Hi! We have a toy for you to start on: a small camera quadcopter with guards along both sides, for children and first-time flyers. They'll use it in living rooms and calm gardens, and it will sit in damp rooms all summer. We expect to sell 50,000 a year. The aircraft has to leave the factory for under $12 with battery and camera, so no costly motors and no more moulds than we need.

What buyers will notice: 6 minutes in the air per charge, and full thrust at least 1.4 times its weight, so that a beginner can catch a fall. Keep it under 120 g. It ships fully assembled in a box that is 340 x 270 x 75 mm inside. It will drift sideways into walls at about 1 m/s, and the wall mustn't reach the blades. Count on 5 N on a single foot for a hard landing. The battery comes out by hand for charging, and a parent should be able to change a broken propeller with one small screwdriver.

Some things are fixed. The handset exists and talks on 2.4 GHz, and the charging lead is for a single 3.7 V lithium cell. The camera is a 0.3 megapixel recorder board, 25 x 20 mm, with its lens at the front and a microSD socket at the right edge. The card has to come out without opening anything. We're a toy moulding shop: our moulds can have two side slides at most, and assembly is by hand with screwdrivers and small bench presses. We have no plastic welding.

---

## What must be lifted, and what hits it

My mass budget is 92 g, but the walls and bosses as drawn add up to about 105 g, so I size for 105 g. That weighs 0.105 x 9.81 = 1.03 N, or 0.26 N per rotor in hover. At 1.4 times the weight, each rotor must give 0.36 N.

Two knocks matter. A wall met sideways at 1 m/s brings 0.105 x 1² / 2 = 53 mJ. A hard landing puts 5 N on one foot, nearly five times the weight.

## Large slow rotors from small cheap motors

The price points to brushed coreless motors, 7 x 20 mm, which give about 0.82 mN m at 38,000 rpm. The box has room for rotors well over 100 mm.

| Choice | Taken | Alternative, and why it loses |
|---|---|---|
| Drive | 116 mm rotors, geared 5.4 : 1 | Direct drive: torque goes with n²D⁵, so this motor turns only a 43 mm rotor of the same shape. It lifts about 0.23 N, too little to hover |
| Motor position | Above the gears, shaft down | Below them, the 20 mm can would hang to about 9 mm above the floor |
| Rotor carriers | Four separate pods | Moulded into the frame, the press fits would sit in PP, which creeps |
| Guards | One bow per side, across two pods | One per rotor: four pieces to mould and fit in place of two, each held by only one pod |

The rotor axes stand 126 mm apart across and 123 mm along, which leaves 10 and 7 mm between tips. Larger rotors would fit the box, but by estimate these just reach the flight time.

## One drive, four times

The pinion has 10 teeth and the wheel 54, of module 0.4, at 12.8 mm centres. Full speed is 38,000 / 5.4 = 7,000 rpm. Torque is 0.82 x 5.4 = 4.4 mN m, or about 4.0 after losses. The blades are drawn to take that for 0.42 N each. Hover needs 7,000 x √(0.26 / 0.42) = 5,500 rpm and about 2.5 mN m. The tooth force is only 4.0 / 10.8 = 0.37 N, so moulded gears will do.

The shaft runs in two oil-filled bronze bushes, 19 mm apart between centres. Lift passes from the rotor through its screw, the shaft's head and the wheel's hub into the lower bush. The dry end float is 0.5 mm, because the nylon tower and hub swell in damp rooms. The rotor screw seats on the shaft's end, so tightening it can't use up that float.

## Keeping walls off the blades

Each guard's bow is 1.9 mm thick and 3.4 mm high, and along the side its inner face stays 13.7 mm from the blade tips. Its struts pass under the blades. I estimate that a flat wall needs 8 N to close the gap, which absorbs 8 x 13.7 / 2 = 55 mJ. That barely covers the 53 mJ. The guard is the same front and rear, so one mould serves both sides.

## Holding a pod in a hollow arm

The body is two shells that meet 34 mm above the floor, with hollow arms. Each pod has a channel-shaped tongue, located by a dowel and a spigot. Ribs below and pads above take its moment, and one screw closes the arm on it.

A 5 N landing gives 5 x 19 = 95 N mm where the tongue's walls are lowest. Two walls of 1.3 x 4.1 mm have a section modulus of 7.3 mm³, so the stress is about 13 MPa, and damp nylon yields at about 40.

## Cell, camera and wires

Hover takes about 4 A. A 500 mAh cell used to 80 % gives 0.4 / 4 = 0.1 h, or 6 minutes. It lies in a belly bay behind a hinged door with a spring latch. A pocket behind the bay stows the plug, which is mated outside.

The camera case hangs under the nose. The card stands about 3.3 mm out of its side, to be pinched.

Motor leads run down inside the covers and along the arms to keyed plugs on one board. The power switch carries only 40 mA and works a transistor in the cell's line. The aerial is a 31 mm wire, a quarter wave at 2.4 GHz.

## Materials and moulds

At 50,000 a year, and 200,000 for the corner pieces, moulding suits every plastic piece.

| Piece | Material | Process, and what it asks |
|---|---|---|
| Lower, upper frame | PP | Moulded, parted at the seam; two slides for the lower frame's hinge holes |
| Canopy, motor covers | PP | Moulded; slits and vents open upward, so no slides |
| Feet, guards, camera case | PP | Moulded, no slides; the card slot is open at the bottom |
| Rotors A and B | PP | Two mirrored moulds, parted along the blades |
| Pods, gear wheels | PA6 | Moulded; bores toleranced for press fits |
| Pinions | Acetal | Moulded |
| Battery door | ABS, for its spring latch | Moulded, two slides for the hinge |
| Lamp lenses | PC | Moulded clear |
| Rotor shafts | Steel C45 | Headed from wire, tapped, flatted, journal ground, nickel plated |
| Hinge pin | Stainless steel 304 | Headed and knurled |
| Main board | FR4 | Four layers |

Motors, bushes, cell, camera, lamps, plugs, switch and screws are bought.

## Building and mending it

1. Build each pod aside: bushes, motor with pinion, shaft with wheel, cover, foot.
2. Fit lamps, board and camera to the lower frame.
3. Press in the pods, with motors sorted by lead colour for their direction, and plug in the leads.
4. Screw the canopy to the upper frame from below, then close the body with the pair and screw it from below.
5. Add guards, then rotors. Tuck in the mated battery plug, put in the cell, then fit the door and pin it.

A rotor comes off with one cross-head screw, and a guard with two.

## Check against the brief

- **Box:** met. It measures 302.5 x 239 x 65 mm over guards, turning blades and screw heads; the box, 340 x 270 x 75 mm.
- **Under 120 g:** 105 g by estimate, which is over my own 92 g budget; to be weighed.
- **Thrust of 1.4 times the weight:** 4 x 0.42 / 1.03 = 1.6 by estimate; to be tested.
- **6 minutes:** just reached by estimate with the present guards and cell; to be tested.
- **Wall at 1 m/s:** not met at a wall's corner; on a flat wall to be tested, with almost no margin. A corner that meets the bow between struts reaches the blades at about 3 N, which absorbs only 3 x 13.7 / 2 = 21 mJ of the 53 mJ, and a push along the guard bends it for good from about 6 N. The bow's top also lies slightly below most of the blade tip, and the tips reach 1.7 mm past the guards at front and rear. It fends off flat walls at best, not shelf edges or fingers. Before release the guards must be changed so that neither a wall's corner at 1 m/s nor a finger from the side, front or rear reaches the blades, and the cell must grow to carry their added weight for 6 minutes, all within 120 g. The model doesn't have these changes yet: it still has the present guards and the 500 mAh cell. Above and below, the blades stay open, and the instructions must warn of that. Whether toy safety rules allow it, or the guards must cover the blades there too, has to be settled first.
- **5 N on one foot:** the pod bears it. The body twists, and should take it as a jolt but not as a lasting load; to be tested.
- **Battery by hand:** met in layout. The latch should free at about 2 N; to be tested, as its thin crown is strained hard if the tab is pushed to its stop, which may have to come closer.
- **Propeller change:** met, one screw. The shaft's wall between thread and drive flat is only 0.3 mm, so the screw must not be forced; the torque it bears is still to be measured.
- **Card access, camera board:** met; the card is pinched from outside, and the case is 25.5 x 20.5 mm inside.
- **2.4 GHz, 3.7 V:** aerial and cell suit them. Your handset's protocol and your charging lead's plug, which must fit the cell's BT2.0, I still need from you.
- **Damp rooms:** about 0.3 mm of end float should remain; to be tested. The same swelling, about 1 %, takes 0.05 mm of the bushes' 0.08 mm press fit and 0.07 mm of the motors', so the pods need tighter bores or another hold.
- **Two slides at most, no welding:** met.
- **Screwdrivers and presses only:** not met. Lamps are glued into their lenses, and sockets and leads soldered. These must come ready-made, unless you can glue and solder: please tell me.
- **$12:** not costed; that needs prices for moulds and bought parts. Brushed motors, a single gear stage, and one mould each for pods, covers, feet and guards serve it.

design.py (build123d, millimetres) builds the pieces and their assembly, and ends with product, the parts list, where each made piece names the folder of its shop programs. Its other words: bodies: what moves as one, the first standing still; joins: how the copies of a body hold; joints: a tree, each at 0 in the pose drawn; after: joints that move first; holds_by: the pair that keeps a setting, or hand, or load; lifted: off the floor for this move; stops: copies that meet at the end of a range; couples: gears, screws, belts and cables; cables: drawn only; order: each copy with the way it comes from, and how far; show: about six seconds of the product at work; limbs: a latch, tab or flap that bends as part of its piece; yearly: how many are made in a year; spec: the ratings, loads, sizes and flows of such a product; turn: leaves its place by turning; drives: what moves each axis; balances: it walks, flies, swims or balances; tolerances: datums, sizes and fits that matter, by piece. Part 1 of 2:

FILE: design.py
"""Toy camera quadcopter with four geared rotors and two side guards. The nose points to +y."""

import functools
import math

from build123d import *


# Rotor pattern. A station is (side, end, rotor, blade angle as it stands).
AXIS_X, AXIS_Y = 63, 61.5
REACH = math.hypot(AXIS_X, AXIS_Y)
STATIONS = {"front left": (-1, 1, "B", -12), "front right": (1, 1, "A", 89), "rear right": (1, -1, "B", 33), "rear left": (-1, -1, "A", 30)}

BELLY, KEEL, CHINE, SEAM, EAVE, DECK = 24, 29, 31.5, 34, 38, 44

# Mouldings: walls
WALL, THIN, COVER_WALL, CANOPY_WALL = 1.0, 0.7, 0.8, 0.85  # frames and door; pods and feet; motor covers and camera case; canopy
DRAFT, PLAY, LEAD_IN = 0.75, 0.15, 0.3
GRIP, LIGHT_GRIP = 0.08, 0.015  # interference of a press fit in plastic, and of one that a knurl or a spring contact backs up
KNURL_SEAT_BAND = (-0.04, 0.025)  # limits of the bores that a knurl bites into
OVERRUN = 2  # a skin runs this far past its parting before it is trimmed

# Self-tapping screws 1.7 and their bosses
SCREW_D, SCREW_HEAD_D, SCREW_HEAD_H, SHORT_SCREW, FRAME_SCREW, LONG_SCREW = 1.7, 3.2, 1.4, 5, 7, 10
PILOT_D, CLEAR_D, BOSS_D, WELL_D, SPIGOT_L = 1.35, 1.9, 3.5, 3.6, 0.8

# Body at the seam: the right half of its outline, from the tail to the nose
WAIST = [(20.3, -45), (23.2, -36), (24.4, -25), (23.6, -13), (22.4, -4), (22.3, 4), (23.2, 14), (23.2, 22), (21.9, 29), (18.8, 34.5), (10.4, 41), (0, 45.5)]
TAIL_Y, TAIL_CORNER_R, RING_LEAN = WAIST[0][1], 3, 0.35
BELLY_PROFILE = [(0, SEAM + OVERRUN), (0.5, 32), (2.0, 28), (5.2, BELLY)]  # (tuck, z)
END_TUCK = 0.6  # the share of that tuck at nose and tail
DECK_LEDGE, DECK_OPENING = 2.6, (-29.5, 25.5)

# Arms: rows of (distance from the middle, half width, ridge height, flare of a front arm toward the nose)
ARM_ROWS = [(20, 9.2, 43.6, 9), (32, 8.5, 43.1, 8.3), (44, 7.8, 42.6, 0), (73, 6.1, 41.4, 0)]
ARM_LEAN, KEEL_SHARE = 0.15, 0.58  # the keel's share of the arm's width
UPPER_ARM_END, LOWER_ARM_END = 71.2, 70
Y_SLOTS, Y_SLOT_W, Y_SLOT_L = (45, 54), 1.0, 3.9
ROOT_SCREW, TIP_SCREW, LAMP_AT, CLIP_AT = 38, 64, 50, 55  # along the arm
DOWEL_AT, TONGUE_REST, TONGUE_PADS = 58.3, 66.5, (57.2, 68)  # where the arm holds the pod's tongue
WELL_TOP, PILOT_ENDS = 33.2, (41.4, 40.2)
WELLS = [(along, top - SPIGOT_L - WALL, top) for along, top in ((ROOT_SCREW, SEAM), (TIP_SCREW, WELL_TOP))]  # (along, the screw's seat, top)
LEAD_SIDE, LEAD_Z, CLIP_TOP, CLIP_SLOT = 3, 35.3, 37, 2  # the motor leads' way

# Canopy: rows of (y, half width, top), and the raised panels on it
DOME_ROWS = [(46, 1.0, 45.2), (44.6, 4.4, 47.2), (42, 9.8, 49.7), (38, 15.7, 52.2), (34.5, 19.4, 53.8), (29, 22.3, 55.5), (21, 23.6, 57), (12, 23.5, 57.6),
             (3, 22.6, 57.5), (-7, 22.4, 56.8), (-20, 21, 55), (-35, 16.6, 51.6), (-50, 12.8, 46)]
DOME_FULLNESS, DOME_CREST, CANOPY_BASE = 2.5, 12, DECK - 1.5
COCKPIT = [(13, -22), (14.8, -11), (16.1, 2), (16.6, 15), (15, 25.5), (11, 32.7), (6, 37), (0, 39.8)]
PANEL_LINE, COCKPIT_STEP = (7, -19), 0.6
CHEEK, CHEEK_STEP = [(4.5, -53), (11.9, -20), (14, -20.5), (23.5, 12), (32, 30), (32, 56)], 0.9
STEP_LEVEL, STEP_BEVEL = 54, 0.45  # the panels' outlines hold at this height, and their edges lean in
TAIL_EDGE = [(0, -48.5), (30, -42.5), (30, 50)]
FIN_ROWS = [(0, 12, 17, 47.5, 22.1), (-14, 11, 17.4, 49.2, 23.8), (-26, 10, 17.3, 51.6, 24.5), (-37, 9.8, 17, 52.6, 23.3), (-45, 10, 16.5, 52.6, 20.7),
            (-50, 12.2, 16.1, 52.4, 18.9), (-54.5, 14.1, 15.8, 52.2, 17.4)]  # (y, inner foot, ridge x, ridge z, outer foot)
FIN_SHOULDER, FIN_RIDGE_R = DECK + 1.5, 0.5
SPINE_ROWS = [(-0.5, 1.8, 57.4, 5, 55.4), (-4, 2.1, 59.6, 6.8, 56.4), (-38.5, 4.8, 53.4, 10, 47.2), (-48, 9.6, 44.8, 11, 43.6)]  # (y, top half, top z, foot half, foot z)
CHANNEL_DEPTH, CHANNEL_RIM = 0.4, 0.7
SLIT, SLIT_W = [(1.8, 35.6), (6.4, 32.6), (10, 28.6)], 1.0
CANOPY_POSTS = [(14.5, 29), (-14.5, 29), (17.3, -33), (-17.3, -33)]  # at the corners, so that the canopy braces the body against twist
CANOPY_PILOTS = (7.5, 7.5, 6, 6)  # their depths

# Pod, drawn about its rotor axis with +x outward along the arm
POD_R, POD_END_R, POD_SPAN, POD_FLANK_R = 13, 7, 13.5, 25
PLATE_Z, SKIRT_Z = WELL_TOP, 31.5  # the plate's underside and the skirt's rim
EAR_AT, EAR_R, PEG_D, PEG_L = 14, 3.5, 3.4, 0.8
TONGUE = [(-32, 4.7), (-14, 3.3)]  # the middle line of the tongue's side walls, from its end into the motor socket
TONGUE_WALL, TONGUE_TOP, DOWEL_D, DOWEL_L = 1.3, 37.3, 2, 2.3
POD_SCREWS = [(-11.6, 6.5), (-11.6, -6.5)]
POD_WINDOW_D, POD_WINDOW_AT = 5, 7.6
SOCKET_DEPTH, SOCKET_SEAT, SOCKET_RIB, TOWER_BORE = 12, 2.8, 1.2, 4.1
BUSH_SEAT_BAND, MOTOR_SEAT_BAND = (-0.05, 0.025), (-0.085, 0)
COVER_INSET, COVER_DECK, COVER_EDGE_R = 1.1, 39.2, 1.3
HOOD_R, HOOD_END_R, HOOD_FLANK_R, HOOD_LEAN, HOOD_TOP, HOOD_EDGE_R = 4.9, 5.7, 80, 0.3, 56.2, 2
VENT_ANGLES, VENT_W, VENT_FROM, VENT_FLOOR, LONG_VENT_FLOOR = (60, 120, 240, 300), 1.3, 2.6, 53, 49
TOP_VENT_AT, TOP_VENT_L = 4.5, 1.8
LEAD_NOTCH_W, LEAD_NOTCH_TOP = 9, TONGUE_TOP + PLAY  # for the leads and the tongue's walls
FOOT_Z, FOOT_RIM, LEG_TOP_D, LEG_TIP_D, FOOT_EAR_D, FOOT_VENT_D = 27.8, PLATE_Z, 9, 4.6, 3.6, 3.6
LEG_GUSSETS, LEG_GUSSET = 6, [(2.3, 10.5), (11, 1.6), (21, 1.0)]  # (radius, depth under the foot)

# Rotor drive
MODULE, PINION_TEETH, WHEEL_TEETH, TOOTH_SHIFT = 0.4, 10, 54, 0.4
PINION_THINNED, WHEEL_THINNED = 0.03, 0.1  # together, the backlash
RATIO = WHEEL_TEETH / PINION_TEETH
MOTOR_AT = -MODULE * (PINION_TEETH + WHEEL_TEETH) / 2
MOTOR_D, MOTOR_L, MOTOR_SHAFT_D, MOTOR_SHAFT_L, MOTOR_TAG = 7, 20, 1, 4.7, 0.9  # 720 coreless motor
CAN_BORE, WINDING_D, WINDING_BORE, MAGNET_D, MAGNET_L, END_CAP = 6.3, 5.9, 4.9, 4.5, 15, 18
PINION_BORE, PINION_L, PINION_PASS_D = MOTOR_SHAFT_D - LIGHT_GRIP, 3.5, 5.6
WHEEL_Z, WHEEL_FACE, WHEEL_RIM_R, WHEEL_WEB, WHEEL_HUB_D, WHEEL_HUB_Z = 29.7, 2.5, 9.3, 0.8, 5, 28.9
WHEEL_HOLES, WHEEL_HOLE_D, WHEEL_HOLE_AT, WHEEL_GATE_AT = 6, 4.4, 5.9, 4.2  # the gate lies on the web, 1 under the hub's thrust face
BUSH_BORE, BUSH_D, BUSH_L, LOWER_BUSH, UPPER_BUSH, BUSH_PROUD = 2.5, 5, 2, 32.6, 51.7, 0.3
END_FLOAT = 0.5
SHAFT_WIRE, RUNNING_PLAY, SHAFT_TOP, SHAFT_HEAD_D, SHAFT_HEAD_H = 2.5, 0.04, 63.7, 4, 0.8
SHAFT_D = BUSH_BORE - RUNNING_PLAY
KNURL_L, FLAT_L, FLAT_AT = 3.3, 6, 1.0
THREAD_D, THREAD_PITCH, THREAD_L, TAP_DRILL_D, TAP_DRILL_L = 1.4, 0.3, 3.6, 1.1, 4.5

# Rotor, drawn with a blade along +x. Rotor B turns clockwise, so its leading edge lies at -y.
ROTOR_R = 58
TRAILING_EDGE = [(17.5, 12.7), (ROTOR_R, 4.5)]
BLADE = [((0, -6), 0), ((40, -6), 0), ((ROTOR_R, -4.3), 3.4), (TRAILING_EDGE[1], 3.6), (TRAILING_EDGE[0], 4), ((6, 5.2), 2), ((0, 4.2), 0)]  # trims tip and trailing edge: corners, radii
# Aerofoils: (radius, leading edge, crease, slope, camber, greatest thickness, thickness at the crease), for 0.42 N at 7000 rpm
BLADE_ROWS = [(1.5, -4.5, 5.4, 0.02, 0.010, 1.8, 1.0), (10, -5.2, 5.4, 0.15, 0.014, 1.45, 0.95), (20, -5.15, 5.4, 0.21, 0.016, 1.2, 0.92), (30, -4.85, 5.4, 0.23, 0.017, 1.05, 0.9),
              (40, -4.55, 5.2, 0.225, 0.018, 0.98, 0.85), (50, -4.25, 4.1, 0.205, 0.019, 0.9, 0.76), (60, -3.95, 2.2, 0.18, 0.020, 0.85, 0.73)]
AEROFOIL = [(0.02, 0.42, 0), (0.1, 0.82, 0), (0.33, 1, 0), (0.68, 0.62, 0.38), (1, 0, 1)]  # (share of the way from nose to crease, shares of the two thicknesses)
CREASE_W, FLAP_T, TAIL_RUN, TAIL_T = 0.3, 0.72, 1.4, 0.3  # behind the crease the blade steps down to a flap, as thin as PP fills, that runs out to a fine edge
BLADE_Z = 63
HUB_D, HUB_TOP, HUB_NECK, STEM_D, RECESS_D = 10.4, 64.7, 61, 5, 4.5
ROTOR_SCREW_L, ROTOR_HEAD_D, ROTOR_HEAD_H = 3, 4, 1.3

# Guard, drawn on the right side
BOW_X, BOW_R, BOW_ANGLE, BOW_CORNER_R, BOW_Z = 150.3, 209, 33.3, 4.6, 60
BOW_W, BOW_H, STRUT_W, GUARD_LEAN = 1.9, 3.4, 1.55, 0.15
INNER_STRUT_Y, GUSSET = 31.2, 2.2
SADDLE_W, SADDLE_H, SADDLE_LAP, GUARD_BOSS_R = 2.5, 6, 5, 2.7  # the lap past the inner strut, in degrees
SADDLE_Z, STRUT_TIP_H = SEAM + SADDLE_H / 2, 2.4
# Struts, from the saddle out: (distance from the rotor axis, height of the middle, depth). The outer one stays low until it is past the blades
STRUT_ROOT = [(13.3, SADDLE_Z, 5.8), (17.6, SADDLE_Z, 5.8)]
STRUT_KNEE = [(55, 46.5, 4.2), (62, 49.5, 4.4)]

# Battery bay and door
CELL_W, CELL_L, CELL_H, CELL_FRONT, CELL_Z = 25, 42, 7.5, 16.5, 24.25  # 752540 pouch with its protection board
BAY_W, BAY_FRONT, BAY_REAR, BAY_ROOF = 26, 16.8, -25.8, 32.3
BAY_VENTS, BAY_VENT = (8, -4.5, -17), (19, 9.5)
POCKET_D, POCKET_TOP, POCKET_WALL_W, POCKET_RIB, POCKET_LEDGES = 7, 31, 18, 1.1, (-2.5, 3.5)  # behind the bay, it stows the mated plug and socket and their leads
POCKET_Y, POCKET_REAR = BAY_REAR - WALL - POCKET_D / 2, BAY_REAR - WALL - POCKET_D
CELL_LEAD_X, CELL_LEAD_Z, BAY_MOUTH_W, LEAD_LOOP_R, LEAD_LOOPS_X = -9.2, 30.2, 5.4, 3.8, (-12.4, 8.6)
HINGE_Y, HINGE_Z, KNUCKLE_R, KNUCKLE_W, LUG_X = 19, 22, 1.9, 3, 9
PIN_D, PIN_L, PIN_HEAD_D, PIN_HEAD_H = 1.5, 2 * (LUG_X + KNUCKLE_W), 2.4, 0.6
DOOR_W, DOOR_TOP, CELL_RIBS, DOOR_RIBS, DOOR_RIB_Z, DOOR_RIB_TAPER = 28, 23.95, (-7.3, 7.3), (-7.3, -2.5, 2.5, 7.3), 20.2, (4, -29)
LATCH_W, LATCH_T, LATCH_ROOT, LATCH_TOP, LATCH_TAB_Z = 9, 1.3, -35.6, 33.5, 21  # 2 N on the tab frees it
CROWN_R, CROWN_T, LATCH_LEAN = 1.6, 0.9, 0.15  # the latch's legs taper into a round crown
CROWN_Y, CROWN_Z = LATCH_ROOT - LATCH_LEAN - CROWN_R, LATCH_TOP - CROWN_R
CATCH_Y, CATCH_W, BARB, BARB_Z, LATCH_BEND = -40.2, LATCH_W + 1, 0.8, BELLY + WALL + 0.2, 11

# Camera under the nose
CAMERA_W, CAMERA_REAR, CAMERA_FRONT, CAMERA_Z, CAMERA_SPLIT, CAMERA_CORNER_R = 27.3, 21.3, 43.6, 13, 19.5, 2
CAMERA_Y, CAMERA_FLOOR = (CAMERA_REAR + CAMERA_FRONT) / 2, CAMERA_Z + COVER_WALL
CAMERA_SCREWS, CAMERA_LUG_D, CAMERA_LUG_Z, CAMERA_BOSS_TOP = [(-15.7, 24.6), (15.7, 24.6)], 5.2, 17.7, 29.2
CAMERA_HOLE, CAMERA_HOLE_Y, CAMERA_DRAFT, BEZEL_R = (6, 3.6), 30, 1.5, 4.4
MODULE_W, MODULE_L, MODULE_T, LENS_BLOCK, BARREL_D, BARREL_END = 25, 20, 0.8, 7, 6, 45.2  # a recorder board of 25 x 20
RECORDER_CHIP, RECORDER_CHIP_AT = (7, 7, 1), (-6.5, 31.5)
LENS_BACK = CAMERA_Y + MODULE_L / 2 - LENS_BLOCK
CARD_SOCKET = (11.5, 12.6, 1.5)  # push-pull microSD socket, under the board at its right edge
MODULE_Z, MODULE_REST_X, MODULE_POSTS = CAMERA_FLOOR + CARD_SOCKET[2], -9, [(-9, 26), (9, 26)]
CARD_W, CARD_L, CARD_H, CARD_Y, CARD_Z, CARD_PROUD = 11, 15, 1, 33.6, 14.15, 3.2  # microSD; its end stands out of the case's side, to be pinched
CARD_END = CAMERA_W / 2 + CARD_PROUD

# Lamps
LED_D, LED_FLANGE_D, LED_FLANGE_H, LED_L, LED_LEADS = 3, 3.8, 1, 5.16, 4  # 3 mm LED
LENS_D, LENS_FLANGE_D, LENS_SEAT, LENS_TIP, LENS_WALL = 5.2, 6.6, 31.5, 27.1, 1.05
LAMP_Z, LAMP_POST_D, LAMP_POST_ROOT = LENS_SEAT + LENS_WALL + LED_FLANGE_H, 1.4, 41.5

# Main board and what stands on it. A socket is (width, depth, height), a port (x, y, the way its mouth faces)
BOARD_W, BOARD_FRONT, BOARD_REAR, BOARD_T, BOARD_Z, BOARD_CORNER_R, BOARD_HOLE_D = 34, 6, -43.5, 0.8, 38, 1, 2
BOARD_TOP = BOARD_Z + BOARD_T
BOARD_SCREWS = [(-13, -7), (13, -7), (-12, -40), (12, -40)]
MOTOR_SOCKET, LAMP_SOCKET, CAMERA_SOCKET, BATTERY_SOCKET = (5.9, 7.6, 4.8), (4, 4.3, 2.9), (5, 4.3, 2.9), (6.4, 7, 4.5)  # JST PH, SH, SH and BT2.0, drawn as keyed blocks without contacts
SOCKET_WALL, PLUG_OUT, BATTERY_PLUG_OUT = 0.5, 1.6, 7
# Where each pole lies across a socket's mouth, for the leads and the board's pads alike; plus is pin 1
MOTOR_POLES, LAMP_POLES, BATTERY_POLES = ({"plus": pitch / 2, "minus": -pitch / 2} for pitch in (2, 1, 2.5))
CAMERA_POLES = {"plus": 1, "minus": 0, "trigger": -1}
MOTOR_PORTS = [(-7, BOARD_FRONT, 0), (7, BOARD_FRONT, 0), (BOARD_W / 2, -17, -90), (-BOARD_W / 2, -17, 90)]
SET_BACK = 0.7  # of the surface-mounted sockets from the edge
LAMP_PORTS = [(-13.5, BOARD_FRONT - SET_BACK, 0), (13.5, BOARD_FRONT - SET_BACK, 0), (BOARD_W / 2 - SET_BACK, -24, -90), (SET_BACK - BOARD_W / 2, -24, 90)]
CAMERA_PORT = (0, BOARD_FRONT - SET_BACK, 0)
SUPPLY_X, SUPPLY_Y = -6.3, -34.9  # between the supply leads' two holes in the board
SWITCH, KNOB, KNOB_L, SWITCH_TRAVEL = (8.6, 4.4, 4.7), 2, 4, 2  # slide switch SK-12D07, under the board
SWITCH_Y, KNOB_Z = BOARD_REAR + 0.2, BOARD_Z - SWITCH[2] / 2
AERIAL_AT, AERIAL_D, AERIAL_RISE, AERIAL_RUN = (8.5, -28.6), 0.8, 8, 23  # a quarter wave at 2.4 GHz
MOTOR_WIRE, SIGNAL_WIRE, BATTERY_WIRE = 0.7, 0.6, 1.2

BASE = (Align.CENTER, Align.CENTER, Align.MIN)


def slope(degrees):
    return math.tan(math.radians(degrees))


def polar(radius, degrees, centre=(0, 0)):
    return (centre[0] + radius * math.cos(math.radians(degrees)), centre[1] + radius * math.sin(math.radians(degrees)))


def inset(points, depth):
    """The corners of an anticlockwise outline, moved inward by depth."""
    corners, moved = [Vector(*p) for p in points], []
    for before, corner, after in zip(corners[-1:] + corners[:-1], corners, corners[1:] + corners[:1]):
        a, b = (Vector(-way.Y, way.X).normalized() for way in (corner - before, after - corner))
        shifted = corner + (a + b) * (depth / (1 + a.dot(b)))
        moved.append((shifted.X, shifted.Y))
    return moved


def both_sides(half):
    """An anticlockwise outline from its right half."""
    return [*half, *((-x, y) for x, y in reversed(half) if x)]


def polygon(points, plane=Plane.XY):
    return Face(Wire.make_polygon([plane.from_local_coords(p) for p in points]))


def level(z):
    return Plane.XY.offset(z)


def across(y):
    """The upright plane at y, with x to the right and z up."""
    return Plane.XZ.offset(-y)


def turned(profile):
    """A solid of revolution about z, from corners (radius, z)."""
    return Solid.revolve(polygon(profile, Plane.XZ), 360, Axis.Z)


def post(d, root, tip):
    """A boss or core pin that is d across at its tip, with draft toward its root."""
    return turned([(0, root), (d / 2 + abs(tip - root) * slope(DRAFT), root), (d / 2, tip), (0, tip)])


def bore(d, mouth, end):
    """A straight hole with a lead-in at its mouth."""
    way = math.copysign(LEAD_IN, end - mouth)
    return turned([(0, mouth), (d / 2 + LEAD_IN * 0.7, mouth), (d / 2, mouth + way), (d / 2, end), (0, end)])


def pilot(mouth, end):
    """The cored hole for a self-tapping screw, with a lead-in."""
    way, taper = math.copysign(LEAD_IN, end - mouth), abs(end - mouth) * slope(DRAFT) / 2
    return turned([(0, mouth), (SCREW_D / 2 + 0.05, mouth), (PILOT_D / 2 + taper, mouth + way), (PILOT_D / 2 - taper, end), (0, end)])


def pad(width, length, root, tip, x=0, y=0):
    """A rib or pocket that is width by length at its tip, with draft toward its root."""
    corners = [(x + i * width / 2, y + j * length / 2) for i, j in ((-1, -1), (1, -1), (1, 1), (-1, 1))]
    ends = polygon(inset(corners, -abs(tip - root) * slope(DRAFT)), level(root)), polygon(corners, level(tip))
    return Solid.make_loft([end.outer_wire() for end in ends], ruled=True)


def arm_place(side, end):
    """From the middle of the craft, +x along that arm."""
    return Rot(0, 0, math.degrees(math.atan2(end * AXIS_Y, side * AXIS_X)))


ARMS = [arm_place(side, end) for side, end, *_ in STATIONS.values()]
PODS = [arm * Pos(REACH, 0) for arm in ARMS]
HANDS = [side for side, *_ in STATIONS.values()]  # the motor leads run on this side of each arm


def on_arms(along, z=0):
    return [arm * Pos(along, 0, z) for arm in ARMS]


def egg(z, radius, end_radius, flank_radius):
    """Two circles, POD_SPAN apart, joined by tangent arcs."""
    x = ((flank_radius - end_radius) ** 2 - (flank_radius - radius) ** 2 - POD_SPAN**2) / (2 * POD_SPAN)
    y = math.sqrt((flank_radius - radius) ** 2 - x * x)
    start, stop = math.degrees(math.atan2(y, -x)), math.degrees(math.atan2(y, -POD_SPAN - x))
    a, b, c = (polar(flank_radius, angle, (x, -y)) for angle in (start, (start + stop) / 2, stop))
    spots = [(a[0], -a[1]), (radius, 0), a, b, c, (-POD_SPAN - end_radius, 0), (c[0], -c[1]), (b[0], -b[1]), (a[0], -a[1])]
    return Face(Wire([Edge.make_three_point_arc(*((*p, z) for p in spots[k:k + 3])) for k in (0, 2, 4, 6)]))


def pod_outline(z, depth=0):
    return egg(z, POD_R - depth, POD_END_R - depth, POD_FLANK_R - depth)


def hood_outline(z, depth=0):
    return egg(z, HOOD_R - depth, HOOD_END_R - depth, HOOD_FLANK_R - depth)


def waist(z, tuck, depth, ends=1):
    """The body's outline, drawn in by tuck (at nose and tail by that share of it), at depth under the skin."""
    half_width = max(x for x, _ in WAIST)
    drawn_in = [(x * (1 - tuck / half_width), y * (1 + ends * tuck / TAIL_Y)) for x, y in WAIST]
    side = inset(both_sides(drawn_in), depth)[:len(WAIST)]
    with BuildSketch() as outline:
        with BuildLine():
            Spline(side)
            Spline([(-x, y) for x, y in side])
            Line(side[0], (-side[0][0], side[0][1]))
        make_face()
        fillet(outline.vertices().group_by(Axis.Y)[0], TAIL_CORNER_R - depth)
    return Pos(0, 0, z) * outline.face()


def arm_skin(side, end, depth, upper):
    """The roof or the trough of one arm, at depth under the skin."""
    sections = []
    for along, half, ridge, flare in ARM_ROWS:
        left, right = (half + flare * (end > 0 and side == way) for way in (1, -1))
        if upper:
            corners = [(-right - ARM_LEAN / 2, SEAM - OVERRUN), (left + ARM_LEAN / 2, SEAM - OVERRUN), (left - ARM_LEAN, EAVE), (0, ridge), (ARM_LEAN - right, EAVE)]
        else:
            corners = [(-half * KEEL_SHARE, KEEL), (half * KEEL_SHARE, KEEL), (left - ARM_LEAN / 2, CHINE), (left + ARM_LEAN / 2, SEAM + OVERRUN),
                       (-right - ARM_LEAN / 2, SEAM + OVERRUN), (ARM_LEAN / 2 - right, CHINE)]
        sections.append(polygon(inset(corners, depth), Plane.YZ.offset(along - depth / 3)).outer_wire())
    return arm_place(side, end) * Solid.make_loft(sections, ruled=True)


@functools.cache
def upper_skin(depth):
    with BuildPart() as skin:
        loft([waist(SEAM - OVERRUN, 0, depth), waist(DECK - depth, RING_LEAN, depth)], ruled=True)
        add([arm_skin(side, end, depth, True) for side, end, *_ in STATIONS.values()])
    return skin.part


@functools.cache
def lower_skin(depth):
    profile = [(-tuck, z) for tuck, z in BELLY_PROFILE]
    closed = [*profile[::-1], (-30, SEAM + OVERRUN), (-30, BELLY)]
    under = inset(closed, depth)[:len(profile)]
    with BuildPart() as skin:
        loft([waist(z, -tuck, tuck - x, END_TUCK) for (tuck, _), (x, z) in zip(closed, under)])
        add([arm_skin(side, end, depth, False) for side, end, *_ in STATIONS.values()])
    return skin.part


def arm_end(depth, end, way):
    """What is cut off an arm's end to take the pod; it widens away from the seam."""
    reach = DECK - SEAM
    with BuildPart() as cut:
        loft([pod_outline(SEAM - way * reach, depth - PLAY + reach * slope(DRAFT)), pod_outline(SEAM + way * reach, depth - PLAY - reach * slope(DRAFT))], ruled=True)
        add(pad(2 * (REACH - end), 3 * POD_R, SEAM + way * reach, SEAM - way))
    return cut.part


def switch_notch():
    """The knob's way through the tail, open toward the seam"""
    return pad(KNOB + SWITCH_TRAVEL + 1, 4 * WALL, SEAM - 1, KNOB_Z + KNOB / 2 + 0.4, y=TAIL_Y)


def make_upper_frame():
    with BuildPart() as frame:
        add(upper_skin(0))
        split(bisect_by=level(SEAM), keep=Keep.TOP)
        # hollow, but for the screw bosses under the arms' ridges and the pads that bear on the walls of the pods' tongues
        with Locations(*on_arms(ROOT_SCREW), *on_arms(TIP_SCREW)):
            bosses = add(post(BOSS_D, DECK, SEAM), mode=Mode.PRIVATE)
        pads = [place * pad(WALL, 2 * LEAD_SIDE, DECK, TONGUE_TOP, y=way * 2 * LEAD_SIDE) for along in TONGUE_PADS for place in on_arms(along) for way in (-1, 1)]
        add(upper_skin(WALL) - bosses - pads, mode=Mode.SUBTRACT)
        with Locations(*on_arms(LAMP_AT)):  # posts that hold the lamps down
            add(post(LAMP_POST_D, LAMP_POST_ROOT, LAMP_Z + PLAY))
        with Locations(*PODS):
            add(arm_end(COVER_INSET, UPPER_ARM_END, 1), mode=Mode.SUBTRACT)
        # two Y-shaped slots in each arm's roof
        with BuildSketch(level(EAVE)):
            with Locations(*(place for along in Y_SLOTS for place in on_arms(along))):
                for angle in (0, 135, 225):
                    with Locations(Rot(0, 0, angle) * Pos(Y_SLOT_L / 2, 0)):
                        Rectangle(Y_SLOT_L, Y_SLOT_W)
        extrude(amount=DECK - EAVE, mode=Mode.SUBTRACT)
        # the deck is open over the board
        with BuildSketch(level(DECK)):
            add(waist(0, DECK_LEDGE, WALL))
            with Locations((0, sum(DECK_OPENING) / 2)):
                Rectangle(2 * AXIS_X, DECK_OPENING[1] - DECK_OPENING[0], mode=Mode.INTERSECT)
        extrude(amount=-WALL, mode=Mode.SUBTRACT)
        add(switch_notch(), mode=Mode.SUBTRACT)
        # spigots at the roots, pilot holes, and cups for the canopy's posts
        with Locations(*on_arms(ROOT_SCREW)):
            add(post(BOSS_D - PLAY, SEAM, SEAM - SPIGOT_L))
        for along, mouth, end in zip((ROOT_SCREW, TIP_SCREW), (SEAM - SPIGOT_L, SEAM), PILOT_ENDS):
            with Locations(*on_arms(along)):
                add(pilot(mouth, end), mode=Mode.SUBTRACT)
        with Locations(*CANOPY_POSTS):
            add(post(BOSS_D + 2 * (PLAY + WALL), DECK, DECK + 1))
            add(bore(BOSS_D + 2 * PLAY, DECK + 1, DECK), mode=Mode.SUBTRACT)
            add(bore(CLEAR_D, DECK - WALL, DECK), mode=Mode.SUBTRACT)
    return frame.part


def bay(grow):
    """The battery bay's pocket, grown by that much."""
    return pad(BAY_W + 2 * grow, BAY_FRONT - BAY_REAR + 2 * grow, BELLY, BAY_ROOF + grow, y=(BAY_FRONT + BAY_REAR) / 2)


def pocket():
    """The room behind the bay, as wide as the bay, so that a finger reaches both ends of the battery's plug and socket."""
    return pad(BAY_W, POCKET_D, BELLY, POCKET_TOP, y=POCKET_Y)


def pocket_ribs():
    """Ledges over the mated plug and socket, and stops at their ends; the leads pass between them."""
    top, length = DOOR_TOP + BATTERY_SOCKET[2] + PLAY, POCKET_RIB + WALL / 2
    front, rear = (POCKET_Y + way * (POCKET_D / 2 - POCKET_RIB + length / 2) for way in (1, -1))
    stops = (-BATTERY_SOCKET[1] - PLAY - WALL / 2, BATTERY_PLUG_OUT + PLAY + WALL / 2)
    return [*(pad(WALL, length, POCKET_TOP, top, x, y) for x in POCKET_LEDGES for y in (front, rear)),
            *(pad(WALL, length, POCKET_TOP, BELLY, x, y) for x, y in ((stops[0], rear), (stops[1], rear), (stops[1], front)))]


def bay_mouth():
    """A gap in the bay's rear wall, open downward, that the battery's lead is laid into."""
    return pad(BAY_MOUTH_W, 3 * WALL, BELLY, BAY_ROOF, CELL_LEAD_X, BAY_REAR)


def make_lower_frame():
    keel_floor = KEEL + WALL
    with BuildPart() as frame:
        add(lower_skin(0))
        split(bisect_by=level(SEAM), keep=Keep.BOTTOM)
        # hollow, but for two ribs across each arm that the walls of the pod's tongue stand on
        rests = [place * pad(WALL, 2 * POD_R, KEEL, SKIRT_Z) for along in (DOWEL_AT, TONGUE_REST) for place in on_arms(along)]
        add(lower_skin(WALL) - rests, mode=Mode.SUBTRACT)
        with Locations(*PODS):
            add(arm_end(0, LOWER_ARM_END, -1), mode=Mode.SUBTRACT)
        # battery bay with a vented roof, posts for the board, the catch for the latch and the pocket for the battery's plug
        add(bay(WALL))
        with Locations(*BOARD_SCREWS):
            add(post(BOSS_D, BELLY + WALL / 2, BOARD_Z))
            add(pilot(BOARD_Z, BAY_ROOF + WALL), mode=Mode.SUBTRACT)
        with BuildSketch(level(BAY_ROOF)):
            with Locations(*((0, y) for y in BAY_VENTS)):
                RectangleRounded(*BAY_VENT, 2)
        extrude(amount=WALL, mode=Mode.SUBTRACT)
        with BuildSketch(level(BELLY)):
            with Locations((0, CATCH_Y)):
                Rectangle(CATCH_W, POCKET_REAR - CATCH_Y, align=(Align.CENTER, Align.MIN))
            with Locations((0, CAMERA_HOLE_Y)):
                RectangleRounded(*CAMERA_HOLE, 1)
        extrude(amount=WALL, mode=Mode.SUBTRACT)
        add(pad(POCKET_WALL_W, WALL, BELLY, POCKET_TOP, y=POCKET_REAR - WALL / 2))
        add([bay(0), pocket(), bay_mouth()], mode=Mode.SUBTRACT)
        add(pocket_ribs())
        # hinge lugs
        for x in (LUG_X, -LUG_X - KNUCKLE_W):
            with BuildSketch(Plane.YZ.offset(x)):
                with Locations((HINGE_Y, HINGE_Z)):
                    Circle(KNUCKLE_R)
                    Rectangle(2 * KNUCKLE_R, BELLY - HINGE_Z, align=(Align.CENTER, Align.MIN))
                    Circle((PIN_D - LIGHT_GRIP) / 2, mode=Mode.SUBTRACT)
            extrude(amount=KNUCKLE_W)
        # bosses for the camera
        with Locations(*CAMERA_SCREWS):
            add(post(BOSS_D, BELLY + WALL / 2, CAMERA_BOSS_TOP))
            add(pilot(BELLY, CAMERA_BOSS_TOP), mode=Mode.SUBTRACT)
        # screw wells, which take the spigots of the upper frame and of the pods, and sockets that grip the pods' dowels
        for along, seat, top in WELLS:
            with Locations(*on_arms(along)):
                add(post(WELL_D + 2 * WALL, keel_floor, top))
                add([post(WELL_D, KEEL, seat), post(CLEAR_D, seat, top), bore(BOSS_D, top, top - SPIGOT_L)], mode=Mode.SUBTRACT)
        with Locations(*on_arms(DOWEL_AT)):
            add(post(BOSS_D, keel_floor, PLATE_Z))
            add(bore(DOWEL_D - GRIP, PLATE_Z, keel_floor + LEAD_IN), mode=Mode.SUBTRACT)
        # lens collars, and slotted ribs that clip the motor leads
        with Locations(*on_arms(LAMP_AT)):
            add(post(LENS_D + 2 * WALL, keel_floor, LENS_SEAT))
            add(bore(LENS_D - GRIP, LENS_SEAT, KEEL), mode=Mode.SUBTRACT)
        with Locations(*on_arms(CLIP_AT)):
            add(pad(WALL, 2 * (LEAD_SIDE + WALL) + CLIP_SLOT, keel_floor, CLIP_TOP))
            add([pad(3 * WALL, CLIP_SLOT, CLIP_TOP, SEAM, y=y) for y in (-LEAD_SIDE, LEAD_SIDE)], mode=Mode.SUBTRACT)
    return frame.part


@functools.cache
def dome(depth):
    """The canopy's main body at depth under its cheeks."""
    nose, widest, highest = DOME_ROWS[0][0], max(r[1] for r in DOME_ROWS), max(r[2] for r in DOME_ROWS) - CANOPY_BASE
    rows, sections = Edge.make_spline([Vector(*row) for row in DOME_ROWS]), []
    for k in range(25):
        y, half, top = rows.position_at(k / 24)
        high = top - CANOPY_BASE
        if y > DOME_CREST:
            y, half, high = y - depth * (y - DOME_CREST) / (nose - DOME_CREST), half * (1 - depth / widest), high * (1 - depth / highest)
        else:
            half, high = half - depth, high - depth
        spots = []
        for step in range(13):
            c, s = polar(1, 15 * step)
            reach = (abs(c) ** DOME_FULLNESS + abs(s) ** DOME_FULLNESS) ** (-1 / DOME_FULLNESS)
            spots.append(Vector(half * c * reach, y, CANOPY_BASE + high * s * reach))
        sections.append(Wire([Edge.make_spline(spots, parameters=list(range(13))), Edge.make_line(spots[-1], spots[0])]))
    return Solid.make_loft(sections)


def cockpit_outline(z, depth):
    corners = inset(both_sides([PANEL_LINE, *COCKPIT]), depth)[:len(COCKPIT) + 1]
    right, left = ([Vector(way * x, y, z) for x, y in corners] for way in (1, -1))
    rear = Wire.make_polygon([left[1], left[0], right[0], right[1]], close=False)
    return Face(Wire([*rear.edges(), Edge.make_spline(right[1:]), Edge.make_spline(left[1:])]))


def cheek_outline(z, depth):
    return polygon(inset(both_sides(CHEEK), depth), level(z))


def panel(outline, depth):
    """The room that a raised panel of the canopy takes, with bevelled edges."""
    return Solid.make_loft([outline(z, depth + STEP_BEVEL * (z - STEP_LEVEL)).outer_wire() for z in (CANOPY_BASE - 1, BOW_Z)], ruled=True)


def fin(depth):
    """The right fin. Its hollow stops short of both ends."""
    sections = []
    for k, (y, inner, ridge_x, ridge_z, outer) in enumerate(FIN_ROWS[:-1] if depth else FIN_ROWS):
        corners = [(inner, CANOPY_BASE), (outer + ARM_LEAN, CANOPY_BASE), (outer - ARM_LEAN, FIN_SHOULDER), (ridge_x, ridge_z)]
        section = polygon(inset(corners, depth), across(y if k else y - depth))
        sections.append(section.fillet_2d(FIN_RIDGE_R - depth / 5, [section.vertices().sort_by(Axis.Z)[-1]]).outer_wire())
    return Solid.make_loft(sections)


def spine(depth):
    sections = []
    for y, top_half, top, foot_half, foot in SPINE_ROWS:
        sunk = depth * (1 + CHANNEL_DEPTH)
        half = [(foot_half - depth, CANOPY_BASE - 2), (foot_half - depth, foot - 0.6 * depth), (top_half - 0.4 * depth, top - sunk)]
        sections.append(polygon(both_sides(half), across(y)).outer_wire())
    return Solid.make_loft(sections, ruled=True)


@functools.cache
def canopy_skin(depth):
    tall = (0, 0, HUB_TOP - CANOPY_BASE)
    with BuildPart() as skin:
        add(dome(depth + CHEEK_STEP))
        add(dome(depth) & panel(cheek_outline, 1.1 * depth))
        add(dome(depth - COCKPIT_STEP) & panel(cockpit_outline, 1.1 * depth))
        add(spine(depth))
        add(Solid.extrude(polygon(inset(both_sides(TAIL_EDGE), depth), level(CANOPY_BASE - 3)), tall), mode=Mode.INTERSECT)
        add([fin(depth), fin(depth).mirror(Plane.YZ)])
    return skin.part


def slits():
    with BuildPart() as cut:
        with BuildSketch(level(DECK + 4)):
            SlotArc(Edge.make_three_point_arc(*SLIT), SLIT_W)
            mirror(about=Plane.YZ)
        extrude(amount=HUB_TOP - DECK)
    return cut.part


def make_canopy():
    with BuildPart() as canopy:
        add(canopy_skin(0))
        split(bisect_by=level(DECK), keep=Keep.TOP)
        with Locations(*CANOPY_POSTS):  # screw posts
            posts = add(post(BOSS_D, HUB_TOP, DECK), mode=Mode.PRIVATE)
        add(canopy_skin(CANOPY_WALL) - posts, mode=Mode.SUBTRACT)
        add([Pos(*spot) * pilot(DECK, DECK + depth) for spot, depth in zip(CANOPY_POSTS, CANOPY_PILOTS)], mode=Mode.SUBTRACT)
        # the channel between the spine's two ridges
        loft([polygon(both_sides([(half - CHANNEL_RIM, top - CHANNEL_DEPTH), (half - CHANNEL_RIM / 3, top + CHANNEL_DEPTH)]), across(y))
              for y, half, top in channel_rows()], ruled=True, mode=Mode.SUBTRACT)
        add(slits(), mode=Mode.SUBTRACT)
    return canopy.part


def channel_rows():
    front, rear = (Vector(*row[:3]) for row in SPINE_ROWS[1:3])
    return [tuple(front + (rear - front) * share) for share in (-0.07, 1.1)]


def tongue_wall(way):
    """One side wall of the pod's tongue, with draft up and down from the plate."""
    (x0, y0), (x1, y1) = TONGUE
    line = [(x0, way * y0), (x1, way * y1)]
    plan = [(x, y + side * TONGUE_WALL / 2) for side, ends in ((-1, line), (1, line[::-1])) for x, y in ends]
    return Solid.make_loft([polygon(inset(plan, lean * slope(DRAFT)), level(z)).outer_wire()
                            for z, lean in ((SKIRT_Z, PLATE_Z - SKIRT_Z), (PLATE_Z, 0), (SEAM, 0), (TONGUE_TOP, TONGUE_TOP - SEAM))], ruled=True)


def make_pod():
    """Carries the motor and the rotor's bushes. Only its rim and ear are seen."""
    seat_r, tower_top, tower_foot = (BUSH_D - GRIP) / 2, UPPER_BUSH + BUSH_L - BUSH_PROUD, LOWER_BUSH + BUSH_PROUD
    with BuildPart() as pod:
        extrude(pod_outline(SKIRT_Z), SEAM - SKIRT_Z, dir=(0, 0, 1))
        with Locations((EAR_AT, 0, SKIRT_Z)):
            Cylinder(EAR_R, SEAM - SKIRT_Z, align=BASE)
        # the tongue is a channel whose walls run on into the motor socket; a spigot and a dowel under it seat it in the lower arm
        extrude(polygon([*((x, -y) for x, y in TONGUE), *TONGUE[::-1]], level(PLATE_Z)), SEAM - PLATE_Z, dir=(0, 0, 1))
        add([tongue_wall(way) for way in (-1, 1)])
        with Locations((TIP_SCREW - REACH, 0)):
            add(post(BOSS_D - PLAY, PLATE_Z, PLATE_Z - SPIGOT_L))
        with Locations((DOWEL_AT - REACH, 0, PLATE_Z - DOWEL_L)):
            add(turned([(0, 0), (DOWEL_D / 2 - LEAD_IN, 0), (DOWEL_D / 2, LEAD_IN), (DOWEL_D / 2, DOWEL_L), (0, DOWEL_L)]))
        extrude(pod_outline(SKIRT_Z, THIN), PLATE_Z - SKIRT_Z, dir=(0, 0, 1), mode=Mode.SUBTRACT)
        # bush tower and motor socket, tied by a web
        add(post(2 * (seat_r + THIN), SEAM, tower_top))
        add(post(2 * (seat_r + THIN), PLATE_Z, tower_foot))
        with Locations((MOTOR_AT, 0)):
            add(post(MOTOR_D + 2 * (THIN + PLAY), SEAM, SEAM + SOCKET_DEPTH))
        add(pad(-MOTOR_AT, THIN, SEAM, SEAM + SOCKET_DEPTH - 1, x=MOTOR_AT / 2))
        add([bore(2 * seat_r, tower_top, UPPER_BUSH), bore(2 * seat_r, tower_foot, LOWER_BUSH + BUSH_L), post(TOWER_BORE, UPPER_BUSH, LOWER_BUSH + BUSH_L)],
            mode=Mode.SUBTRACT)
        # the motor's socket has draft above its seat, but for four straight ribs that guide the can
        ribs = [Rot(0, 0, angle) * pad(2 * MOTOR_D, SOCKET_RIB, SEAM, SEAM + SOCKET_DEPTH + 1) for angle in (45, 135)]
        with Locations((MOTOR_AT, 0)):
            add([post(MOTOR_D + GRIP, SEAM + SOCKET_DEPTH, SEAM + SOCKET_SEAT) - ribs, bore(MOTOR_D - GRIP, SEAM + SOCKET_DEPTH, SEAM), post(PINION_PASS_D, SEAM, PLATE_Z)],
                mode=Mode.SUBTRACT)
        # cooling windows, screw holes and the socket for the guard's peg
        with BuildSketch(level(SKIRT_Z)):
            with PolarLocations(POD_WINDOW_AT, 5, start_angle=-120, angular_range=300):
                Circle(POD_WINDOW_D / 2)
            with Locations(*POD_SCREWS, (TIP_SCREW - REACH, 0), (EAR_AT, 0)):
                Circle(CLEAR_D / 2)
        extrude(amount=SEAM - SKIRT_Z, mode=Mode.SUBTRACT)
        with Locations((EAR_AT, 0)):
            add(post(PEG_D + PLAY, SEAM, SEAM - PEG_L), mode=Mode.SUBTRACT)
    return pod.part


@functools.cache
def hood(depth):
    with BuildPart() as tower:
        loft([hood_outline(SEAM - OVERRUN, depth), hood_outline(HOOD_TOP - depth, depth + HOOD_LEAN)], ruled=True)
        fillet(tower.edges().group_by(Axis.Z)[-1], HOOD_EDGE_R - depth)
    return tower.part


@functools.cache
def cover_skin(depth):
    with BuildPart() as skin:
        loft([pod_outline(SEAM - OVERRUN, COVER_INSET + depth - 0.05), pod_outline(COVER_DECK - depth, COVER_INSET + depth + 0.1)], ruled=True)
        fillet(skin.edges().group_by(Axis.Z)[-1], COVER_EDGE_R - depth)
        add(hood(depth))
    return skin.part


def cover_vents():
    """Slots round the top of the motor, open upward, and a short one in the roof toward the rotor."""
    slots = [Pos(-POD_SPAN, 0) * Rot(0, 0, angle) * pad(HOOD_END_R, VENT_W, HOOD_TOP + 1, floor, x=VENT_FROM + HOOD_END_R / 2)
             for angle, floor in (*((angle, VENT_FLOOR) for angle in VENT_ANGLES), (180, LONG_VENT_FLOOR))]
    return [*slots, pad(TOP_VENT_L, VENT_W, HOOD_TOP + 1, HOOD_TOP - COVER_WALL, x=TOP_VENT_AT - POD_SPAN)]


def lead_notch():
    return pad(POD_END_R, LEAD_NOTCH_W, SEAM - 1, LEAD_NOTCH_TOP, x=-POD_SPAN - HOOD_END_R + 0.5)


def make_motor_cover():
    with BuildPart() as cover:
        add(cover_skin(0))
        split(bisect_by=level(SEAM), keep=Keep.TOP)
        # screw bosses that join the wall
        with Locations(*POD_SCREWS):
            bosses = add(post(BOSS_D + 0.9, COVER_DECK, SEAM), mode=Mode.PRIVATE)
        add(cover_skin(COVER_WALL) - bosses, mode=Mode.SUBTRACT)
        add(hood(COVER_WALL), mode=Mode.SUBTRACT)
        with Locations(*POD_SCREWS):
            add(pilot(SEAM, COVER_DECK - COVER_WALL), mode=Mode.SUBTRACT)
        with Locations((MOTOR_AT + 1.5, 0)):  # holds the motor down
            add(post(1.4, HOOD_TOP - COVER_WALL, SEAM + MOTOR_L + PLAY))
        add(post(STEM_D + 1.2, HOOD_TOP, HOOD_TOP - 2 * THIN), mode=Mode.SUBTRACT)
        add([*cover_vents(), lead_notch()], mode=Mode.SUBTRACT)
    return cover.part


@functools.cache
def foot_skin(depth):
    rim = THIN + PLAY / 1.5 + depth
    with BuildPart() as skin:
        loft([pod_outline(FOOT_Z + depth, rim + 0.1), pod_outline(FOOT_RIM + OVERRUN, rim - 0.04)], ruled=True)
        fillet(skin.edges().group_by(Axis.Z)[0], THIN + 0.3 - depth)
        add(turned([(0, depth), (LEG_TIP_D / 2 - depth, depth), (LEG_TOP_D / 2 - depth, FOOT_Z + depth), (0, FOOT_Z + depth)]))
        fillet(skin.edges().group_by(Axis.Z)[0], 2 * THIN + 0.2 - depth)
    return skin.part


def make_foot():
    """Covers the gears from below, bears on the pod with its rim, is screwed at three points and ends in a hollow leg"""
    with BuildPart() as foot:
        add(foot_skin(0))
        split(bisect_by=level(FOOT_RIM), keep=Keep.BOTTOM)
        # gussets from the leg out to the rim, and an ear for the guard's screw
        gusset = both_sides([*((radius, FOOT_Z - depth) for radius, depth in LEG_GUSSET), (LEG_GUSSET[-1][0], FOOT_Z + THIN)])
        web = Solid.extrude(polygon(gusset, across(-THIN)), (0, 2 * THIN, 0)) & pad(4 * POD_R, THIN, FOOT_Z + THIN, gusset[0][1])
        within_rim = Solid.make_loft([pod_outline(z, depth).outer_wire() for z, depth in ((gusset[0][1], 2 * THIN + PLAY), (FOOT_Z + THIN, 2 * THIN - PLAY))], ruled=True)
        add([(Rot(0, 0, 360 * k / LEG_GUSSETS) * web) & within_rim for k in range(LEG_GUSSETS // 2)])
        with Locations((EAR_AT, 0)):
            add([post(FOOT_EAR_D, SKIRT_Z, FOOT_Z), pad(FOOT_EAR_D, FOOT_EAR_D - PLAY, SKIRT_Z, FOOT_Z, x=-FOOT_EAR_D / 2)])
            add(bore(CLEAR_D, FOOT_Z, SKIRT_Z), mode=Mode.SUBTRACT)
        add(foot_skin(THIN), mode=Mode.SUBTRACT)
        with Locations(*POD_SCREWS):
            add(post(CLEAR_D + 2 * THIN, FOOT_Z + THIN / 2, PLATE_Z))
            add(bore(CLEAR_D, FOOT_Z, PLATE_Z), mode=Mode.SUBTRACT)
        with BuildSketch(level(FOOT_Z)):
            with PolarLocations(POD_WINDOW_AT + 0.3, LEG_GUSSETS, start_angle=180 / LEG_GUSSETS):
                Circle(FOOT_VENT_D / 2)
        extrude(amount=THIN, mode=Mode.SUBTRACT)
    return foot.part


def gear_outline(teeth, shift, thinned, z):
    """Involute teeth of 20 degrees, the first on +x."""
    pitch_r, pressure = MODULE * teeth / 2, math.radians(20)
    base_r, root_r, tip_r = pitch_r * math.cos(pressure), pitch_r + MODULE * (shift - 1.25), pitch_r + MODULE * (shift + 0.92)
    thickness = MODULE * (math.pi / 2 + 2 * shift * math.tan(pressure)) - thinned

    def flank(radius, middle, way):
        roll = math.acos(min(base_r / radius, 1))
        half = thickness / (2 * pitch_r) + math.tan(pressure) - pressure - math.tan(roll) + roll
        return Vector(*polar(radius, middle + way * math.degrees(half)), z)

    start_r, edges = base_r if base_r > root_r + 0.05 else root_r, []
    radii = [start_r + (tip_r - start_r) * share for share in (0, 0.2, 0.45, 0.72, 1)]
    for k in range(teeth):
        middle, step = 360 * k / teeth, 360 / teeth
        for way in (-1, 1):
            edges.append(Edge.make_spline([flank(r, middle, way) for r in radii]))
            if start_r > root_r:
                edges.append(Edge.make_line(flank(root_r, middle, way), flank(start_r, middle, way)))
        edges.append(Edge.make_three_point_arc(flank(tip_r, middle, -1), (*polar(tip_r, middle), z), flank(tip_r, middle, 1)))
        edges.append(Edge.make_three_point_arc(flank(root_r, middle, 1), (*polar(root_r, middle + step / 2), z), flank(root_r, middle + step, -1)))
    return Face(Wire(edges))


def make_gear_wheel():
    hub_top, recess = LOWER_BUSH - END_FLOAT / 2, (WHEEL_FACE - WHEEL_WEB) / 2
    with BuildPart() as wheel:
        extrude(gear_outline(WHEEL_TEETH, -TOOTH_SHIFT, WHEEL_THINNED, WHEEL_Z), WHEEL_FACE, dir=(0, 0, 1))
        with Locations((0, 0, WHEEL_Z), (0, 0, WHEEL_Z + WHEEL_FACE - recess)):
            Cylinder(WHEEL_RIM_R, recess, align=BASE, mode=Mode.SUBTRACT)
        add([post(WHEEL_HUB_D, WHEEL_Z + WHEEL_FACE / 2, end) for end in (WHEEL_HUB_Z, hub_top)])
        with BuildSketch(level(WHEEL_Z)):
            with PolarLocations(WHEEL_HOLE_AT, WHEEL_HOLES):
                Circle(WHEEL_HOLE_D / 2)
        extrude(amount=WHEEL_FACE, mode=Mode.SUBTRACT)
        add(bore(SHAFT_WIRE - LIGHT_GRIP, WHEEL_HUB_Z, hub_top), mode=Mode.SUBTRACT)
    return wheel.part


def make_pinion():
    with BuildPart() as pinion:
        extrude(gear_outline(PINION_TEETH, TOOTH_SHIFT, PINION_THINNED, 0), PINION_L, dir=(0, 0, 1))
        add(bore(PINION_BORE, PINION_L, 0), mode=Mode.SUBTRACT)
    return pinion.part

def make_rotor_shaft():
    """Headed under the wheel, whose seat keeps the wire's size and has a knurl that rises 0.05 a side. The journal has a drive flat and a tapped hole"""
    with BuildPart() as shaft:
        with Locations((0, 0, WHEEL_HUB_Z)):
            Cylinder(SHAFT_D / 2, SHAFT_TOP - WHEEL_HUB_Z, align=BASE)
        chamfer(shaft.edges().sort_by(Axis.Z)[-1], LEAD_IN / 2)
        with Locations((0, 0, WHEEL_HUB_Z)):
            Cylinder(SHAFT_WIRE / 2, KNURL_L, align=BASE)
        with Locations((0, 0, WHEEL_HUB_Z - SHAFT_HEAD_H)):
            Cylinder(SHAFT_HEAD_D / 2, SHAFT_HEAD_H, align=BASE)
        chamfer(shaft.edges().sort_by(Axis.Z)[0], LEAD_IN)
        with Locations((FLAT_AT, 0, SHAFT_TOP - FLAT_L)):
            Box(SHAFT_D, SHAFT_D, FLAT_L, align=(Align.MIN, Align.CENTER, Align.MIN), mode=Mode.SUBTRACT)
        with Locations((0, 0, SHAFT_TOP)):
            Hole(THREAD_D / 2, THREAD_L)
            Hole(TAP_DRILL_D / 2, TAP_DRILL_L)
    return shaft.part


def camber_point(radius, pitch, camber, y, above=0):
    """A point of a blade's section, that far from its middle line."""
    return Vector(radius, y, BLADE_Z - pitch * y - camber * y * y + above * math.hypot(1, pitch + 2 * camber * y))


def aerofoil(radius, nose, crease, pitch, camber, thick, at_crease):
    """A blade's section: round at the nose, thickest a third of the way to the crease, then a flap that is tapered at the trailing edge."""
    def point(y, above):
        return camber_point(radius, pitch, camber, y, above)

    (r0, y0), (r1, y1) = TRAILING_EDGE
    tail = y0 + (y1 - y0) * (radius - r0) / (r1 - r0) + PLAY
    top, under = ([point(nose + share * (crease - nose), way * (a * thick + b * at_crease) / 2) for share, a, b in AEROFOIL] for way in (1, -1))
    steps = [math.sqrt(share) for share, *_ in AEROFOIL]
    body = Edge.make_spline([*under[::-1], point(nose, 0), *top], parameters=[*(-step for step in steps[::-1]), 0, *steps])
    shoulder, step = tail - TAIL_RUN, at_crease - FLAP_T
    flap_top, flap_under = (Edge.make_spline([point(y + (shoulder - y) * share, way * FLAP_T / 2 - (1 - share) * step / 2) for share in (0, 0.5, 1)], parameters=[0, 1, 2])
                            for y, way in ((crease + CREASE_W, 1), (crease, -1)))
    edge = Wire.make_polygon([flap_top @ 1, point(tail, TAIL_T / 2), point(tail, -TAIL_T / 2), flap_under @ 1], close=False)
    return Wire([body, Edge.make_line(top[-1], flap_top @ 0), flap_top, *edge.edges(), flap_under])


def blade():
    with BuildPart() as wing:
        with BuildSketch(level(UPPER_BUSH)) as plan:
            Polygon(*(spot for spot, _ in BLADE), align=None)
            for spot, radius in BLADE:
                if radius:
                    fillet(plan.vertices().sort_by_distance(spot)[0], radius)
        extrude(amount=2 * (BLADE_Z - UPPER_BUSH))
        add(Solid.make_loft([aerofoil(*row) for row in BLADE_ROWS]), mode=Mode.INTERSECT)
    return wing.part


@functools.cache
def make_rotor_b():
    stem_foot, fit, rim = UPPER_BUSH + BUSH_L + END_FLOAT / 2, 0.04, (HUB_D / 2, BLADE_Z + 0.2)
    with BuildPart() as rotor:
        # stem and domed hub, which runs out into the blades
        with BuildSketch(Plane.XZ):
            with BuildLine():
                crown = TangentArc((RECESS_D / 2, HUB_TOP), rim, tangent=(1, -0.1))
                Polyline(rim, (HUB_D / 2, BLADE_Z - 0.8), (STEM_D / 2 + 0.15, HUB_NECK), (STEM_D / 2, stem_foot), (0, stem_foot), (0, HUB_TOP), crown @ 0)
            make_face()
        revolve(axis=Axis.Z)
        with PolarLocations(0, 2):
            add(blade())
        # The D-shaped bore runs through, and its flat stands on the shoulder of the shaft's. The screw seats on the shaft's end and its flange
        # only keeps the rotor on, so that tightening neither crushes the hub nor takes up the end float
        add([post(RECESS_D, HUB_TOP + 1, SHAFT_TOP), bore(SHAFT_D + fit, stem_foot, SHAFT_TOP)], mode=Mode.SUBTRACT)
        with Locations((FLAT_AT + fit / 2, 0, SHAFT_TOP - FLAT_L)):
            Box(0.5, SHAFT_D * 0.7, FLAT_L, align=(Align.MIN, Align.CENTER, Align.MIN))
    return rotor.part


def make_rotor_a():
    with BuildPart() as rotor:
        add(mirror(make_rotor_b(), about=Plane.XZ, mode=Mode.PRIVATE))
    return rotor.part


def guard_points():
    """Where the outer and the inner strut of the front half meet the bow, and the middle of the bow's corner."""
    centre = (BOW_X - BOW_R, 0)
    corner = Vector(*polar(BOW_R - BOW_CORNER_R, BOW_ANGLE, centre))
    sight = corner - Vector(AXIS_X, AXIS_Y)
    turn = math.degrees(math.atan2(sight.Y, sight.X) + math.asin(BOW_CORNER_R / sight.length)) + 90
    outer = Vector(*polar(BOW_CORNER_R, turn, (corner.X, corner.Y)), BOW_Z)
    inner = Vector(*polar(BOW_R, math.degrees(math.asin(INNER_STRUT_Y / BOW_R)), centre), BOW_Z)
    return outer, inner, corner, turn


def guard_section(width, height, origin, way):
    """An upright bar section that is widest at its parting line."""
    half = [(width / 2 - GUARD_LEAN, -height / 2), (width / 2, 0), (width / 2 - GUARD_LEAN, height / 2)]
    return polygon(both_sides(half), Plane(origin, x_dir=(-way.Y, way.X, 0), z_dir=(way.X, way.Y, 0)))


def strut_rows(end, rows, depth):
    """The middle and the depth of each section of a strut that aims at the rotor axis, and its heading."""
    axis = Vector(AXIS_X, AXIS_Y)
    way = (Vector(end.X, end.Y) - axis).normalized()
    return [*((axis + way * radius + Vector(0, 0, z), height) for radius, z, height in rows), (end, depth)], way


def guard_struts():
    outer, inner, *_ = guard_points()
    return strut_rows(inner, STRUT_ROOT, STRUT_TIP_H), strut_rows(outer, STRUT_ROOT + STRUT_KNEE, BOW_H - 0.2)


def make_guard():
    _, inner, corner, turn = guard_points()
    cover_r, top = POD_R - COVER_INSET + PLAY, SEAM + SADDLE_H
    ear, peg_end = (PODS[1] * Pos(EAR_AT, 0)).position, SEAM - PEG_L + 0.05
    struts = guard_struts()
    angles = [math.degrees(math.atan2(way.Y, way.X)) for _, way in struts]
    with BuildPart() as guard:
        # the front half: bow, corner and two struts that deepen toward the pod
        revolve(guard_section(BOW_W, BOW_H, (BOW_X, 0, BOW_Z), Vector(0, 1)), Axis((BOW_X - BOW_R, 0, 0), (0, 0, 1)), BOW_ANGLE)
        start = Vector(*polar(BOW_CORNER_R, BOW_ANGLE, (corner.X, corner.Y)), BOW_Z)
        revolve(guard_section(BOW_W, BOW_H, start, Vector(*polar(1, BOW_ANGLE + 90))), Axis(corner, (0, 0, 1)), turn - BOW_ANGLE)
        for rows, way in struts:
            loft([guard_section(STRUT_W, height, middle, way) for middle, height in rows], ruled=True)
        way = (struts[0][0][-2][0] - inner).normalized()
        loft([guard_section(STRUT_W + GUSSET, STRUT_TIP_H - 0.4, inner, way), guard_section(STRUT_W - 0.4, STRUT_TIP_H - 0.4, inner + way * 1.6 * GUSSET, way)], ruled=True)
        # the saddle lies on the pod's rim and carries the inner strut's twist to the boss, which has a peg and takes a screw from below
        with Locations((AXIS_X, AXIS_Y)):
            flank = cover_r + SADDLE_W
            saddle = polygon([(0, SEAM), (flank - GUARD_LEAN, SEAM), (flank, SADDLE_Z), (flank - GUARD_LEAN, top), (0, top)], Plane.XZ)
            add(Rot(0, 0, angles[0] - SADDLE_LAP) * Solid.revolve(saddle, angles[1] - angles[0] + 2 * SADDLE_LAP, Axis.Z))
        with Locations(ear):
            add(turned([(0, peg_end), (PEG_D / 2 - 0.2, peg_end), (PEG_D / 2, peg_end + 0.2), (PEG_D / 2, SEAM), (GUARD_BOSS_R - GUARD_LEAN, SEAM),
                        (GUARD_BOSS_R, SADDLE_Z), (GUARD_BOSS_R - GUARD_LEAN, top - 0.7), (GUARD_BOSS_R - 0.8, top), (0, top)]))
            add(pilot(peg_end, top - WALL), mode=Mode.SUBTRACT)
        with Locations((AXIS_X, AXIS_Y)):
            add([post(2 * cover_r, z, SADDLE_Z) for z in (SKIRT_Z, top)], mode=Mode.SUBTRACT)
        mirror(about=Plane.XZ)
    return guard.part
